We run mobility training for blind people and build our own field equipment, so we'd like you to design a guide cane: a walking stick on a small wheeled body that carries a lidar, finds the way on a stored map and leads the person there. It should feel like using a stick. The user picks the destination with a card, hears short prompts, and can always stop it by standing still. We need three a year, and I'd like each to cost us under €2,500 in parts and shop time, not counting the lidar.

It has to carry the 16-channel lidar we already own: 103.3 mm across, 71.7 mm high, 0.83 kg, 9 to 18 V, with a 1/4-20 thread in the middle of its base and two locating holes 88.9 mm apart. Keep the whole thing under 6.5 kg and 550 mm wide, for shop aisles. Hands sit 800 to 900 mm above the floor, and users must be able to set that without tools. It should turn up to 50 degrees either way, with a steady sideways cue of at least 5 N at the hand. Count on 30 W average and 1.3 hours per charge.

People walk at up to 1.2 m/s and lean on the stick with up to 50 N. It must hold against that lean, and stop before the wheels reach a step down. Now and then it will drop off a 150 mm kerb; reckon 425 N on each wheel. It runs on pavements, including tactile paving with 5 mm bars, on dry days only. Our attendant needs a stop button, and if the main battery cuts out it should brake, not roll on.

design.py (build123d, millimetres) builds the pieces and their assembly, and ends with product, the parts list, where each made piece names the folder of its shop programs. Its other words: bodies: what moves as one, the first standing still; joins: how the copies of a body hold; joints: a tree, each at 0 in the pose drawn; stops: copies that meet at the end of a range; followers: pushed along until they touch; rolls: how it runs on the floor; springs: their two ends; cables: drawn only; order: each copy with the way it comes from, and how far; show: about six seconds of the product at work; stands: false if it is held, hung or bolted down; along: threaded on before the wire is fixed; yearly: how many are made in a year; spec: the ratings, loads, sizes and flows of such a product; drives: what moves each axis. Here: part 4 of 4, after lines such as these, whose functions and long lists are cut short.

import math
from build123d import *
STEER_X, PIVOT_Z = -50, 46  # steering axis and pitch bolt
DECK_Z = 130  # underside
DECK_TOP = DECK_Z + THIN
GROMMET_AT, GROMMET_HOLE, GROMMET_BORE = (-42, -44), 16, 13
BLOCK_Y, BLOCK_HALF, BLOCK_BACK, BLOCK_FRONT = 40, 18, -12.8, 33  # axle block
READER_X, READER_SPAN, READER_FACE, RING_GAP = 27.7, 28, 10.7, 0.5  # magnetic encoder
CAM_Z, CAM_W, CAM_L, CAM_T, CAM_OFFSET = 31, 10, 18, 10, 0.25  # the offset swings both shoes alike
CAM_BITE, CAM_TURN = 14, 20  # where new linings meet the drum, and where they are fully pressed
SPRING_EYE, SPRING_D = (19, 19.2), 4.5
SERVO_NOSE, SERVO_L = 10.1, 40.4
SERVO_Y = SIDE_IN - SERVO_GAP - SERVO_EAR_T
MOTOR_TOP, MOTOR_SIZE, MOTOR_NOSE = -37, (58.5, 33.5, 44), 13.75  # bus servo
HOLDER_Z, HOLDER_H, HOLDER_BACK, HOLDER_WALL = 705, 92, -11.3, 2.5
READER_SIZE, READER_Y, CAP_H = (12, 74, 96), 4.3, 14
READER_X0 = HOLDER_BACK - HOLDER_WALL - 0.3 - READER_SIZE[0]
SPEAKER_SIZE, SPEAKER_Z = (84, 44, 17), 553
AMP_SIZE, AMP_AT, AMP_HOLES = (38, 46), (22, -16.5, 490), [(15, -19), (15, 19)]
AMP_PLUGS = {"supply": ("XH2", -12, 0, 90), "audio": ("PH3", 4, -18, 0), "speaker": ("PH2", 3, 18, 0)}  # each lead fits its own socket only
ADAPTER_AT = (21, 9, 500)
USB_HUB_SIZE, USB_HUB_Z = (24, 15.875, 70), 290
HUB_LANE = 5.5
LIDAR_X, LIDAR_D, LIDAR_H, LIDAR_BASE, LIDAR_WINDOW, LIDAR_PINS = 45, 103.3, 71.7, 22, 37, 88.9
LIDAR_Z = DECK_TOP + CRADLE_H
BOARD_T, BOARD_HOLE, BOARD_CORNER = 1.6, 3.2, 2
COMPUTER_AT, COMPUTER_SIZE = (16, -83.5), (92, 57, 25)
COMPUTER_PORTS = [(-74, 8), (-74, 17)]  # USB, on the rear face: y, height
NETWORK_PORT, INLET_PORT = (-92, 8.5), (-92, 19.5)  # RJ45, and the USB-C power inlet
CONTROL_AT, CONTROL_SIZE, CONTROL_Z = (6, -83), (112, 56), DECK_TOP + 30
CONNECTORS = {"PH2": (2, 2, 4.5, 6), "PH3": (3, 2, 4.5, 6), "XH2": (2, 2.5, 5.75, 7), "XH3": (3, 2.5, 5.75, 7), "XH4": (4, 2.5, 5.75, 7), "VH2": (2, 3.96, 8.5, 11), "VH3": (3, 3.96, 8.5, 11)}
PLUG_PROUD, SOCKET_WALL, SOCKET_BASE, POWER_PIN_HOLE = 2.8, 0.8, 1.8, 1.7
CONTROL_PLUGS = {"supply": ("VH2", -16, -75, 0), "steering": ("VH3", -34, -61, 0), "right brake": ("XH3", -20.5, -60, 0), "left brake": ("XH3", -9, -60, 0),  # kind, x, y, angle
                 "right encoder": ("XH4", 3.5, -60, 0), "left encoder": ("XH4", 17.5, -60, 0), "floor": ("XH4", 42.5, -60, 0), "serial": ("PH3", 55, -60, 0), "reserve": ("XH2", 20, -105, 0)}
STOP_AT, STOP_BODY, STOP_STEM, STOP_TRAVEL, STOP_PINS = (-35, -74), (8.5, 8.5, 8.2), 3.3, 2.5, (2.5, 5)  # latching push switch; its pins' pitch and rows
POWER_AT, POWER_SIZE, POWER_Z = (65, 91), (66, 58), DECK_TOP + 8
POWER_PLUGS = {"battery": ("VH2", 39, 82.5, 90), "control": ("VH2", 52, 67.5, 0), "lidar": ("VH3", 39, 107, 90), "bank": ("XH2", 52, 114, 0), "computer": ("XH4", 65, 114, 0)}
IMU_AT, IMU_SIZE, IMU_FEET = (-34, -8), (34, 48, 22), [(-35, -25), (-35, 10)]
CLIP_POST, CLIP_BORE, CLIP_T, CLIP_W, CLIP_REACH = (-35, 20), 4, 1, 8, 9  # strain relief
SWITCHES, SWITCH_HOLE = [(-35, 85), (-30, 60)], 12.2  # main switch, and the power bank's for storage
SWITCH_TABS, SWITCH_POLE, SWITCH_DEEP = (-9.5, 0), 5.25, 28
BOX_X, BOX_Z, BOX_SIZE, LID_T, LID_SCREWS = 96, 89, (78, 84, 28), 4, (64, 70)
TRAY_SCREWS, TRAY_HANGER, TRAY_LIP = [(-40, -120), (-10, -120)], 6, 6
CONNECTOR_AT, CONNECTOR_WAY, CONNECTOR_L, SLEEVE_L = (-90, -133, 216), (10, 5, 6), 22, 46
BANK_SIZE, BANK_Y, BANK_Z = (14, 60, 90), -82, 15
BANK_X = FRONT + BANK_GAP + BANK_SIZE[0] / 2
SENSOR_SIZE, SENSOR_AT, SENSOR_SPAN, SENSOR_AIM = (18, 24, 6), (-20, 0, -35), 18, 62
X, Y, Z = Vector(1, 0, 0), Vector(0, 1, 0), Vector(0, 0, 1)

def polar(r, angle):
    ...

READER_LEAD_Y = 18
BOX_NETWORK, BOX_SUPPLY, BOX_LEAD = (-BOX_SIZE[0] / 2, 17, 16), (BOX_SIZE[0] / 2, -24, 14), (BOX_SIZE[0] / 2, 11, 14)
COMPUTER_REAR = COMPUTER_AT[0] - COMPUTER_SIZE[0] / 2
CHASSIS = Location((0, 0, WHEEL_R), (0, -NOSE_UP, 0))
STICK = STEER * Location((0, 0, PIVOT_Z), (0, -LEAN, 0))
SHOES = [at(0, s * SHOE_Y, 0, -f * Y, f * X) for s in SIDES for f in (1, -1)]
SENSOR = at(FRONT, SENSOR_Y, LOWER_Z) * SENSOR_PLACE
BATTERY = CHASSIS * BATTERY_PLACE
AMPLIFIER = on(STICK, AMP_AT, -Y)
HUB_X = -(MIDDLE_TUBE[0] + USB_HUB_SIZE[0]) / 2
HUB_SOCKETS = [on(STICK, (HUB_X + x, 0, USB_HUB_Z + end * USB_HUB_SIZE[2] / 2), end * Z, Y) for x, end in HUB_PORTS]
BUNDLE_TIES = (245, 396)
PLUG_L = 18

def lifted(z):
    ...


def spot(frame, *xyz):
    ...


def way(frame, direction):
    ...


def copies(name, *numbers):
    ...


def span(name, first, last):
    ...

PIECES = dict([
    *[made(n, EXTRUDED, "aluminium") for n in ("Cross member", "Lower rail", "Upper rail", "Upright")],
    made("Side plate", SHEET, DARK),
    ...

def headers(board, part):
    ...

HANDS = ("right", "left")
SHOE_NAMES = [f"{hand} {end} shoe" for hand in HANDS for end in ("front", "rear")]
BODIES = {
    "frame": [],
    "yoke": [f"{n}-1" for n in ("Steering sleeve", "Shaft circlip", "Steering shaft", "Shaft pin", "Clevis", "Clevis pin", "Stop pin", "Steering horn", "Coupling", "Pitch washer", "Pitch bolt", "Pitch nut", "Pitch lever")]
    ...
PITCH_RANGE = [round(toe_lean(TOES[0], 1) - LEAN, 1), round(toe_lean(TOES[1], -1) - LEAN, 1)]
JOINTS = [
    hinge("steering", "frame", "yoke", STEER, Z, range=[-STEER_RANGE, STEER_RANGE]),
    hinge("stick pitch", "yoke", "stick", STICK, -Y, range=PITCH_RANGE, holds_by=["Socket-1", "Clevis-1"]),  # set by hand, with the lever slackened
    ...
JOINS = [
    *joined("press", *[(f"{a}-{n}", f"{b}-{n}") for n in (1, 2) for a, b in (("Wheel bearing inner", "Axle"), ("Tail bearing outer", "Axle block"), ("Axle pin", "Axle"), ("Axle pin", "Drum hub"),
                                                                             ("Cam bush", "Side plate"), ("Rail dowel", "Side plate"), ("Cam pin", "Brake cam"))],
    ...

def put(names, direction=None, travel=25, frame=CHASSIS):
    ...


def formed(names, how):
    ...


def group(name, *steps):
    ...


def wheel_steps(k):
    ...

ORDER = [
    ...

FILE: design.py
    group("deck", put("Deck"), formed("Grommet", "opened"), put(copies("Toggle switch", 1, 2), -Z, 35), put(copies("Switch nut", 1, 2), Z, 35), put("Computer", Z), put("Inertial sensor", Z), put("@lidar", Z), put(span("Unit screw", 1, 7), -Z),
          put("Cable clip-2", -Z), put("Clip screw-2", -Z),
          put(copies("Deck stay", 1, 2), -Z), put("Stay top screw", -Z, 85), put("Top screw-1", Z), put("Deck nut-1", -Z, 85),
          put([*span("Tall standoff", 1, 3), *copies("Short standoff", 1, 2), *span("Power standoff", 1, 4)], Z), put(span("Standoff screw", 1, 7), -Z), put("Cable clip-1", Z), put("Clip screw-1", Z)),
    put("@deck", Z, 90), put([*copies("Deck screw", 1, 2), "Top screw-2"], Z), put("Deck nut-2", -Z), put(copies("Stay screw", 1, 2), -Y, 35), put(copies("Stay screw", 3, 4), Y, 35),
    group("tray", put("Battery tray"), put(copies("Insert", 4, 5), Z)), put("@tray", -Y, 40), put(copies("Top screw", 3, 4), Z),
    put([*copies("USB plug", 1, 2), "Network plug-1", "Inlet plug"], -X, 35), put("Network plug-2", -Y), put("Supply plug", Y),
    group("control board", put("Control board"), put(headers("Control board", "socket"), Z), put(["Stop switch", "Stop knob"], Z)), put("@control board", Z, 40),
    group("power board", put("Power board"), put(headers("Power board", "socket"), Z)), put("@power board", Z), put(span("Board screw", 1, 8), Z),
    put(headers("Control board", "plug") + headers("Power board", "plug"), Z),
    formed("Board tape", "wound"), formed("Edge tape", "wound"),
    {**put("Battery"), "path": [[(TRAY_LIP + 0.5) * v for v in way(BATTERY, Z)], [85 * v for v in way(BATTERY, -X)]]},
    formed("Battery strap", "tied"), put(["Battery plug", "Fuse holder", "Lead connector", "Lead sleeve"], Z, 9, BATTERY),
    *wheel_steps(0), *wheel_steps(1),

    group("holder", put("Holder"), put("Insert-6", -X, 25, STICK), put("Card reader", Z, 100, STICK), put("Holder cap", Z, 25, STICK), put("Cap screw", Z, 25, STICK)),
    group("amplifier", put("Amplifier board"), put(headers("Amplifier board", "socket"), Z, 25, AMPLIFIER)),
    group("upper stick", put("Upper tube"), put("Collar", -Z, 25, STICK), formed("Stick wrap", "wound"), put("@holder", Z, 140, STICK), put("Holder screw", X, 30, STICK), formed(copies("Holder tie", 1, 2), "tied"),
          put("Ferrule", Z, 25, STICK), put("Grip", Z, 40, STICK), put("Audio carrier", X, 30, STICK), formed(["Long carrier tie", "Carrier tie"], "tied"), put(["Speaker", "Audio adapter"], X, 30, STICK),
          put("USB plug-3", -Z, 30, STICK), put("@amplifier", -Y, 25, STICK), put(copies("Amplifier screw", 1, 2) + headers("Amplifier board", "plug"), -Y, 25, STICK)),
    group("stick", put("Lower tube"), put("Middle tube", Z, 60, STICK), put("Tube pin", X, 25, STICK), formed("Joint tape", "wound"), put("@upper stick", Z, 100, STICK), put("Collar screw", Y, 25, STICK),
          put("USB hub", -X, 25, STICK), put(copies("USB plug", 4, 5), -Z, 25, STICK), put("USB plug-6", Z, 25, STICK), formed(["Long hub tie", "Hub tie", *copies("Bundle tie", 1, 2)], "tied")),
    put("@stick", Z, 200, STICK), put("Pinch screw", -Y, 25),
]


# ---- Cables
def cable(d, finish, on_frame=(), on_stick=()):
    """A lead through chassis points, then through stick points."""
    points = [(body, Vector(spot(frame, *p))) for body, frame, some in (("frame", CHASSIS, on_frame), ("stick", STICK, on_stick)) for p in some]
    legs = [b - a for (_, a), (_, b) in zip(points, points[1:])]
    ways = [a.normalized() * b.length + b.normalized() * a.length for a, b in zip(legs[:1] + legs, legs + legs[-1:])]
    return {"d": d, "finish": finish, "through": [[body, [round(v, 2) for v in p], [round(v, 3) for v in w.normalized()]] for (body, p), w in zip(points, ways)]}


def into(plug, board_z, pin=0):
    """The last two points of a lead that comes down into a board's plug; pin: -1 or 1 for one core of a pair."""
    kind, x, y, angle = plug
    _, pitch, _, high = CONNECTORS[kind]
    u, v = polar(pin * pitch / 2, angle)
    return [(x + u, y + v, board_z + BOARD_T + high + PLUG_PROUD + rise) for rise in (3, 0)]


def to_control(name, pin=0):
    return into(CONTROL_PLUGS[name], CONTROL_Z, pin)


def to_power(name, pin=0):
    return into(POWER_PLUGS[name], POWER_Z, pin)


def to_amplifier(name, pin=0):
    return [(AMP_AT[0] + x, AMP_AT[1] - z, AMP_AT[2] + y) for x, y, z in into(AMP_PLUGS[name], 0, pin)]


def grommet(lane):
    """Six leads pass it side by side, and a seventh in their middle."""
    x, y = (a + b for a, b in zip(GROMMET_AT, polar(4 * (lane < 6), 60 * lane)))
    return [(x, y, DECK_Z + z) for z in (-8, 6, 30)]


def on_box(port, out):
    return BOX_X + port[2], port[0] + out, BOX_Z + port[1]


def clipped(n, side=0):
    """Through a P-clip, toward the left; side: -1 or 1 for one core of a pair."""
    (x, y), z, up = ((CLIP_POST, CONTROL_Z, 1), (IMU_FEET[1], DECK_Z, -1))[n]
    return [(x - CLIP_REACH + side * CLIP_BORE / 4, y + end * (CLIP_W / 2 + 1), z + up * (CLIP_T + CLIP_BORE / 2)) for end in (-1, 1)]


def under_bank(y):
    return [(BANK_X, BANK_Y + y, BANK_Z - BANK_SIZE[2] / 2 - k) for k in (9, 0)]


def from_computer(port):
    return [(COMPUTER_REAR - PLUG_L - k, port[0], DECK_TOP + port[1]) for k in (0, 4)]


def from_servo(side):
    """Out of the case's rear end, and round to the front between the two servos."""
    return [(-SERVO_NOSE - u, side * (SERVO_Y - v), CAM_Z + w) for u, v, w in ((0, 23, 0), (5, 25, 0), (7, 30.5, 1), (4, 37, 3), (-4, 40, 10))]


def from_hub(n):
    return [tuple((STICK.inverse() * HUB_SOCKETS[n] * lifted(PLUG_L + k)).position) for k in (0, 4)]


def from_switch(n, tab):
    """Each switch uses its right pole only."""
    x, y = SWITCHES[n]
    return [(x + SWITCH_TABS[tab], y - SWITCH_POLE, DECK_Z - SWITCH_DEEP - k) for k in (0, 3)]


def from_encoder(side):
    return [(READER_FACE + 29 + k, side * (BLOCK_Y - 5), 0) for k in (0, 3)]


def tied(tie, x):
    return [(x, y, BUNDLE_TIES[tie] + z) for y, z in ((12.5, -6), (13.5, 3))]


def coil(x, z, across, along, y0, y1, turns, start=-90):
    """Spare cable in loops beside the stick."""
    steps = round(6 * turns)
    return [(x + (1 + 0.18 * math.sin(1.3 * k)) * polar(across, start + 60 * k)[0], y0 + (y1 - y0) * k / steps, z + polar(along, start + 60 * k)[1]) for k in range(steps + 1)]


def twisted(points, phase, turns):
    path = Edge.make_spline([Vector(p) for p in points])
    steps = 4 * turns
    return [tuple(path @ (k / steps) + Y.cross(path % (k / steps)).normalized() * u + Y * v) for k in range(steps + 1) for u, v in [polar(1, phase + 90 * k)]]


SLEEVE_TIP = Vector(CONNECTOR_AT) + Vector(CONNECTOR_WAY).normalized() * (CONNECTOR_L + SLEEVE_L)
PAIR = [tuple(SLEEVE_TIP), (-22, -99, 246), (-20, -93, 221), (-43, -89, 192), (-62, -86, 169)]
HUB_TOP = USB_HUB_Z + USB_HUB_SIZE[2] / 2
RED_PVC, BLACK_PVC, BLUE_PVC = "red plastic", "black rubber", "#5a6fd0 plastic"

# Supply rails
#   11.1 V, 10 A fuse: battery, twisted pair of 0.75 mm2 wire, main switch, power board J1. Peak 8.6 A.
#   11.1 V, 0.8 A, 3 A fuse: power board J3 (three poles, so that the battery's lead doesn't fit), interface box, lidar.
#   11.1 V, 6 A: power board J2, blue pair, control board J1; from there to the controller and the 6 V 8 A converter of the two brake servos (J3, J4, each 3 A peak and 1 A when braking).
#   11.1 V, 2.2 A by the servo's current limit: through the MOSFET Q1 to the steering servo (J2, three-core bus lead). The stop switch turns Q1 off; the controller sees that and applies the brakes, which keep their supply.
#   5 V, 3.5 A: 5 A converter on the power board. J5 gives 3 A to the computer's USB-C inlet, and so by USB to inertial sensor, hub, card reader, audio adapter and amplifier; J4 tops up the power bank.
#   5 V, 3 A reserve: power bank, storage switch, control board J9. If the main switch is off, or the fuse or the pack's protection trips, it feeds the controller and the brake servos. It can hold both brakes, but must grow to start them together.
#   5 V, 0.15 A: controller's switching regulator, both encoders (J5, J6) and the floor sensor (J7).
# Signals: lidar, interface box, Ethernet, computer; computer, serial lead, control board J8; audio adapter, amplifier, speaker. No fan.
CABLES = [
    # Battery, main switch, power board, control board
    cable(1.9, RED_PVC, twisted(PAIR, 0, 4) + [(-70, -84, 140), (-62, -77, 112), (-51, -52, 108), (-46, -25, 121), (-47, -2, 127), *clipped(1, -1), (-46, 22, 126), (-48, 40, 110), (-52, 54, 92), (-49, 74, 90)] + from_switch(0, 0)[::-1]),
    cable(1.9, BLACK_PVC, twisted(PAIR, 180, 4) + [(-73, -87, 140), (-62, -80, 110), (-50, -53, 106), (-44, -25, 120), (-42, -2, 127), *clipped(1, 1), (-42, 22, 126), (-22, 42, 112), (-5, 62, 108), (10, 88, 117), (14, 106, 124), (16, 106, 146), (28, 92, 168)] + to_power("battery", 1)),
    cable(1.9, RED_PVC, from_switch(0, 1) + [(-20, 74, 90), (-2, 73, 102), (5, 88, 114), (10, 106, 124), (12, 106, 146), (26, 88, 168)] + to_power("battery", -1)),
    cable(1.9, BLUE_PVC, to_power("control", -1)[::-1] + [(30, 66, 172), (-14, 54, 168), (-38, 22, 178), (-46, 12, 198), (-45, -6, 202), (-40, -18, 178), (-30, -40, 198), (-21, -68, 202)] + to_control("supply", -1)),
    cable(1.9, BLUE_PVC, to_power("control", 1)[::-1] + [(32, 70, 175), (-16, 58, 169), (-40, 25, 181), (-48, 12, 200), (-45, -6, 206), (-35, -17, 179), (-26, -40, 199), (-15, -65, 203)] + to_control("supply", 1)),
    # Lidar supply, power bank in, its output by the storage switch to the control board, computer supply, lidar, Ethernet
    cable(3.5, BLACK_PVC, to_power("lidar")[::-1] + [(26, 121, 173), (11, 131, 151), (33, 123, 96), (62, 115, -13), (85, 113, -47), (108, 106, -19), (108, 92, 45), (107, 70, 64), on_box(BOX_SUPPLY, 23), on_box(BOX_SUPPLY, 20)]),
    cable(3, BLACK_PVC, to_power("bank")[::-1] + [(41, 128, 167), (34, 138, 145), (44, 114, 112), (45, 60, 102), (56, 0, 70), (82, -39, 35), (107, -52, 11), (113, -71, -23), (111, -94, -46), (99, -103, -50)] + under_bank(-23)),
    cable(3.5, BLACK_PVC, from_switch(1, 1) + [(-26, 49, 88), (-1, 20, 97), (12, -30, 114), (20, -72, 114), (38, -104, 102), (58, -110, 79), (70, -112, 18), (74, -113, -30), (74, -102, -53), (84, -82, -54)] + under_bank(10)),
    cable(3, BLACK_PVC, from_switch(1, 0) + [(-38, 47, 88), (-34, 10, 96), (-43, -31, 101), (-40, -42, 110)] + grommet(6) + [(-41, -45, 182), (-30, -56, 198), (0, -84, 197), (17, -101, 188)] + to_control("reserve")),
    cable(3.5, BLACK_PVC, to_power("computer")[::-1] + [(67, 122, 164), (72, 134, 160), (75, 137, 150), (72, 116, 90), (84, 107, 14), (96, 111, -29), (100, 96, -42), (99, 79, -32), (96, 82, 4), (88, 66, 42), (56, 30, 84),
                                                        (20, -30, 104), (-20, -66, 116), (-50, -93, 117), (-68, -95, 134), (-62, -93, 149)] + from_computer(INLET_PORT)[::-1]),
    cable(5.5, BLACK_PVC, [(LIDAR_X - 62 - k, 0, LIDAR_Z + 11) for k in (0, 4)] + [(-41, 18, 192), (-29, 63, 186), (-22, 108, 160), (0, 114, 118), (50, 112, 98), (90, 106, 94), (109, 80, 99), on_box(BOX_LEAD, 14), on_box(BOX_LEAD, 6)]),
    cable(4, BLACK_PVC, from_computer(NETWORK_PORT) + [(-66, -88, 126), (-55, -81, 109), (-22, -69, 109), (15, -55, 92), (44, -50, 56), (49, -50, 4), (68, -46, -20), (94, -44, -18), (110, -63, 4), (112, -88, 47), (112, -88, 88),
                                                       on_box(BOX_NETWORK, -PLUG_L - 8), on_box(BOX_NETWORK, -PLUG_L)]),
    # Steering servo, brake servos, encoders, floor sensor
    cable(3.5, BLACK_PVC, [(STEER_X + MOTOR_SIZE[0] - MOTOR_NOSE + k, 0, MOTOR_TOP - 34) for k in (0, 8)] + [(19, -3, -50), (20, -8, 0), (12, -12, 50), (-23, -33, 94), (-45, -43, 110)] + grommet(3) + [(-52, -43, 180), (-44, -53, 191)] + to_control("steering")),
    cable(1.9, RED_PVC, from_servo(-1) + [(-6, -14, 60), (-38, -46, 92)] + grommet(4) + [(-43, -48, 180), (-31, -54, 188)] + to_control("right brake")),
    cable(1.9, RED_PVC, from_servo(1) + [(-6, 0, 62), (-22, -22, 86), (-38, -45, 105)] + grommet(5) + [(-36, -49, 178), (-20, -55, 187)] + to_control("left brake")),
    cable(3, BLACK_PVC, from_encoder(-1) + [(56, -35, 13), (48, -38, 55), (10, -46, 84), (-28, -45, 102)] + grommet(0) + [(-30, -47, 181), (-9, -55, 189)] + to_control("right encoder")),
    cable(3, BLACK_PVC, from_encoder(1) + [(56, 35, 14), (44, 32, 55), (12, 2, 86), (-30, -33, 104)] + grommet(1) + [(-30, -44, 183), (5, -56, 191)] + to_control("left encoder")),
    cable(2.5, BLACK_PVC, [tuple((CHASSIS.inverse() * SENSOR * Pos(-SENSOR_SIZE[0] / 2 - k, 0, -3)).position) for k in (0, 4)] + [(46, -16, -44), (35, -14, -30), (38, -12, 10), (30, -12, 52), (-5, -24, 88), (-38, -35, 104)] + grommet(2)
          + [(-34, -43, 188), (0, -58, 195), (32, -61, 188)] + to_control("floor")),
    # Inertial sensor and control board to the computer
    cable(2.5, BLACK_PVC, [(IMU_AT[0] - IMU_SIZE[0] / 2 - u, IMU_AT[1] - v, DECK_TOP + 10) for u, v in ((0, -2), (2, -2), (8, 1), (10, 8), (6, 26), (8, 42), (11, 57))] + from_computer(COMPUTER_PORTS[0])[::-1]),
    cable(2, BLACK_PVC, to_control("serial")[::-1] + [(65, -63, 185), (74, -70, 171), (74, -73, 153)] + [(COMPUTER_REAR + COMPUTER_SIZE[0] + k, -74, DECK_TOP + 14) for k in (3, 0)]),
    # Across the steering joint, with slack, to the hub; on to card reader, audio adapter, amplifier and speaker
    cable(4, BLACK_PVC, from_computer(COMPUTER_PORTS[1]) + [(-68, -69, 164), (-62, -55, 184), (-50, -30, 176), (-44, 6, 165), *clipped(0), (-44.2, 28, 165), (-50, 41, 176), (-58, 35, 193), (-56, 17, 210)],
          [(78, 16, 196), (73, 15, 237), (68, 20, 292), (42, 17, 326), (10, 19, 356), (-6, 13, 356), (HUB_X + HUB_LANE, 2, 342), (HUB_X + HUB_LANE, 0, HUB_TOP)]),
    cable(3, BLACK_PVC, on_stick=[*from_hub(0), (-17, 2, 217), (-7, 12, 210), (2, 16, 223), *tied(0, -3), (0, 35, 301), *coil(-10, 362, 34, 42, 18, 30, 3, -60), (12, 22, 360), *tied(1, -3),
                                  (-5, 16, 430), (-8, 17, 520), (-12, 17, 620), *[(READER_X0 + READER_SIZE[0] / 2, READER_LEAD_Y, HOLDER_Z + z) for z in (-20, 3)]]),
    cable(3, BLACK_PVC, on_stick=[*from_hub(1), (-24, 2, 212), (-12, 12, 200), (3, 14, 212), *tied(0, 3), (10, 16, 285), (36, 20, 316), (80, 22, 312), (100, 24, 270), (76, 25, 226), (36, 26, 230), (18, 26, 270), (14, 30, 302),
                                  *coil(4, 352, 24, 36, 41, 34, 2, -60), (11, 16, 355), *tied(1, 3), (16, 14, 430), *[(*ADAPTER_AT[:2], ADAPTER_AT[2] - 10 - PLUG_L - k) for k in (12, 0)]]),
    cable(2.5, BLACK_PVC, on_stick=[(ADAPTER_AT[0], ADAPTER_AT[1] + y, ADAPTER_AT[2]) for y in (13, 19)] + [(44, 37, 504), (72, 23, 490), (85, 13, 457), *coil(30, 412, 18, 24, 24, 10, 2, 0)[:-3], (23, -16, 419), (26, -35, 446), (26, -40, 463)]
          + to_amplifier("audio")),
    cable(2.5, BLACK_PVC, on_stick=[*from_hub(2), (-22, -8, 380), (-15, -11, 420), (-13, -12, 459), (-23, -10, 496), (-29, -7, 537), (-20, -10, 565), (-5, -19, 558), (6, -34, 520), (10, -40, 498)] + to_amplifier("supply")),
    *[cable(1.2, finish, on_stick=to_amplifier("speaker", k)[::-1] + [(25 + k, y, z) for y, z in ((-36, 517), (-34, 535), (-27, 545), (-SPEAKER_SIZE[1] / 2, 546))]) for finish, k in ((RED_PVC, -1), (BLACK_PVC, 1))],
]

product = {
    "name": "Wheeled guide cane",
    "yearly": 3,
    "pieces": PIECES,
    "bodies": BODIES,
    "joins": JOINS,
    "joints": JOINTS,
    "stops": [{"joint": "stick pitch", "at": end, "between": ["Socket-1", "Clevis-1"]} for end in PITCH_RANGE],
    "followers": [{"joint": name, "between": [f"Shoe-{k + 1}", f"Brake cam-{k // 2 + 1}"], "toward": -1} for k, name in enumerate(SHOE_NAMES)],
    "springs": [{"copy": f"Shoe spring-{k + 1}", **{end: [SHOE_NAMES[2 * k + n], spot(SHOES[2 * k + n], SPRING_EYE[0] - 0.8, SPRING_EYE[1], 0)] for n, end in enumerate(("from", "to"))}} for k in (0, 1)],
    "drives": [{"joint": "steering", "by": ["Steering motor-1", "Steering horn-1"], "rated": 3, "peak": 10, "speed": 180},
               *[{"joint": f"{hand} brake", "by": [f"Brake servo-{k}", f"Brake horn-{k}"], "rated": 0.6, "peak": 1.8, "speed": 350} for k, hand in enumerate(HANDS, 1)],
               {"joint": "lidar", "by": ["Lidar base-1", "Lidar rotor-1"], "rated": 0.02, "peak": 0.05, "speed": 3600}],
    "rolls": {"along": [1, 0, 0], "wheels": [[f"{hand} wheel", f"Tyre-{k}"] for k, hand in enumerate(HANDS, 1)]},
    "stands": False,  # the user's hand is the third support; put down, it lies on its wheels and grip
    "cables": CABLES,
    "order": ORDER,
    "show": [{"move": {"roll": 350, "lidar": 720}, "seconds": 1.4, "steady": True},
             {"move": {"roll": 600, "steering": 40, "lidar": 1440}, "seconds": 1.1},
             {"move": {"roll": 950, "steering": -40, "lidar": 2520}, "seconds": 1.6},
             {"move": {"roll": 1150, "steering": 0, "lidar": 3240}, "seconds": 1},
             {"move": {"roll": 1200, "stop": STOP_TRAVEL, "right brake": CAM_BITE, "left brake": CAM_BITE, "lidar": 3600}, "seconds": 0.6},
             {"move": {"stick pitch": 15, "lidar": 4320}, "seconds": 1}],
    "spec": {"grams": 4900, "volts": 11.1, "watts": 30, "run_hours": 1.3,
             # The user leans on the stick; about the pitch bolt the body resists no more than its braked tyres grip; off a 150 mm kerb each wheel takes 425 N
             "loads": [{"on": "Grip-1", "newtons": 50, "way": way(STICK, -Z)}, {"joint": "stick pitch", "newton_metres": 10},
                       {"on": "Cross member-1", "newtons": 850, "way": [0, 0, -1], "at": spot(CHASSIS, 0, 0, 0)}]},
}
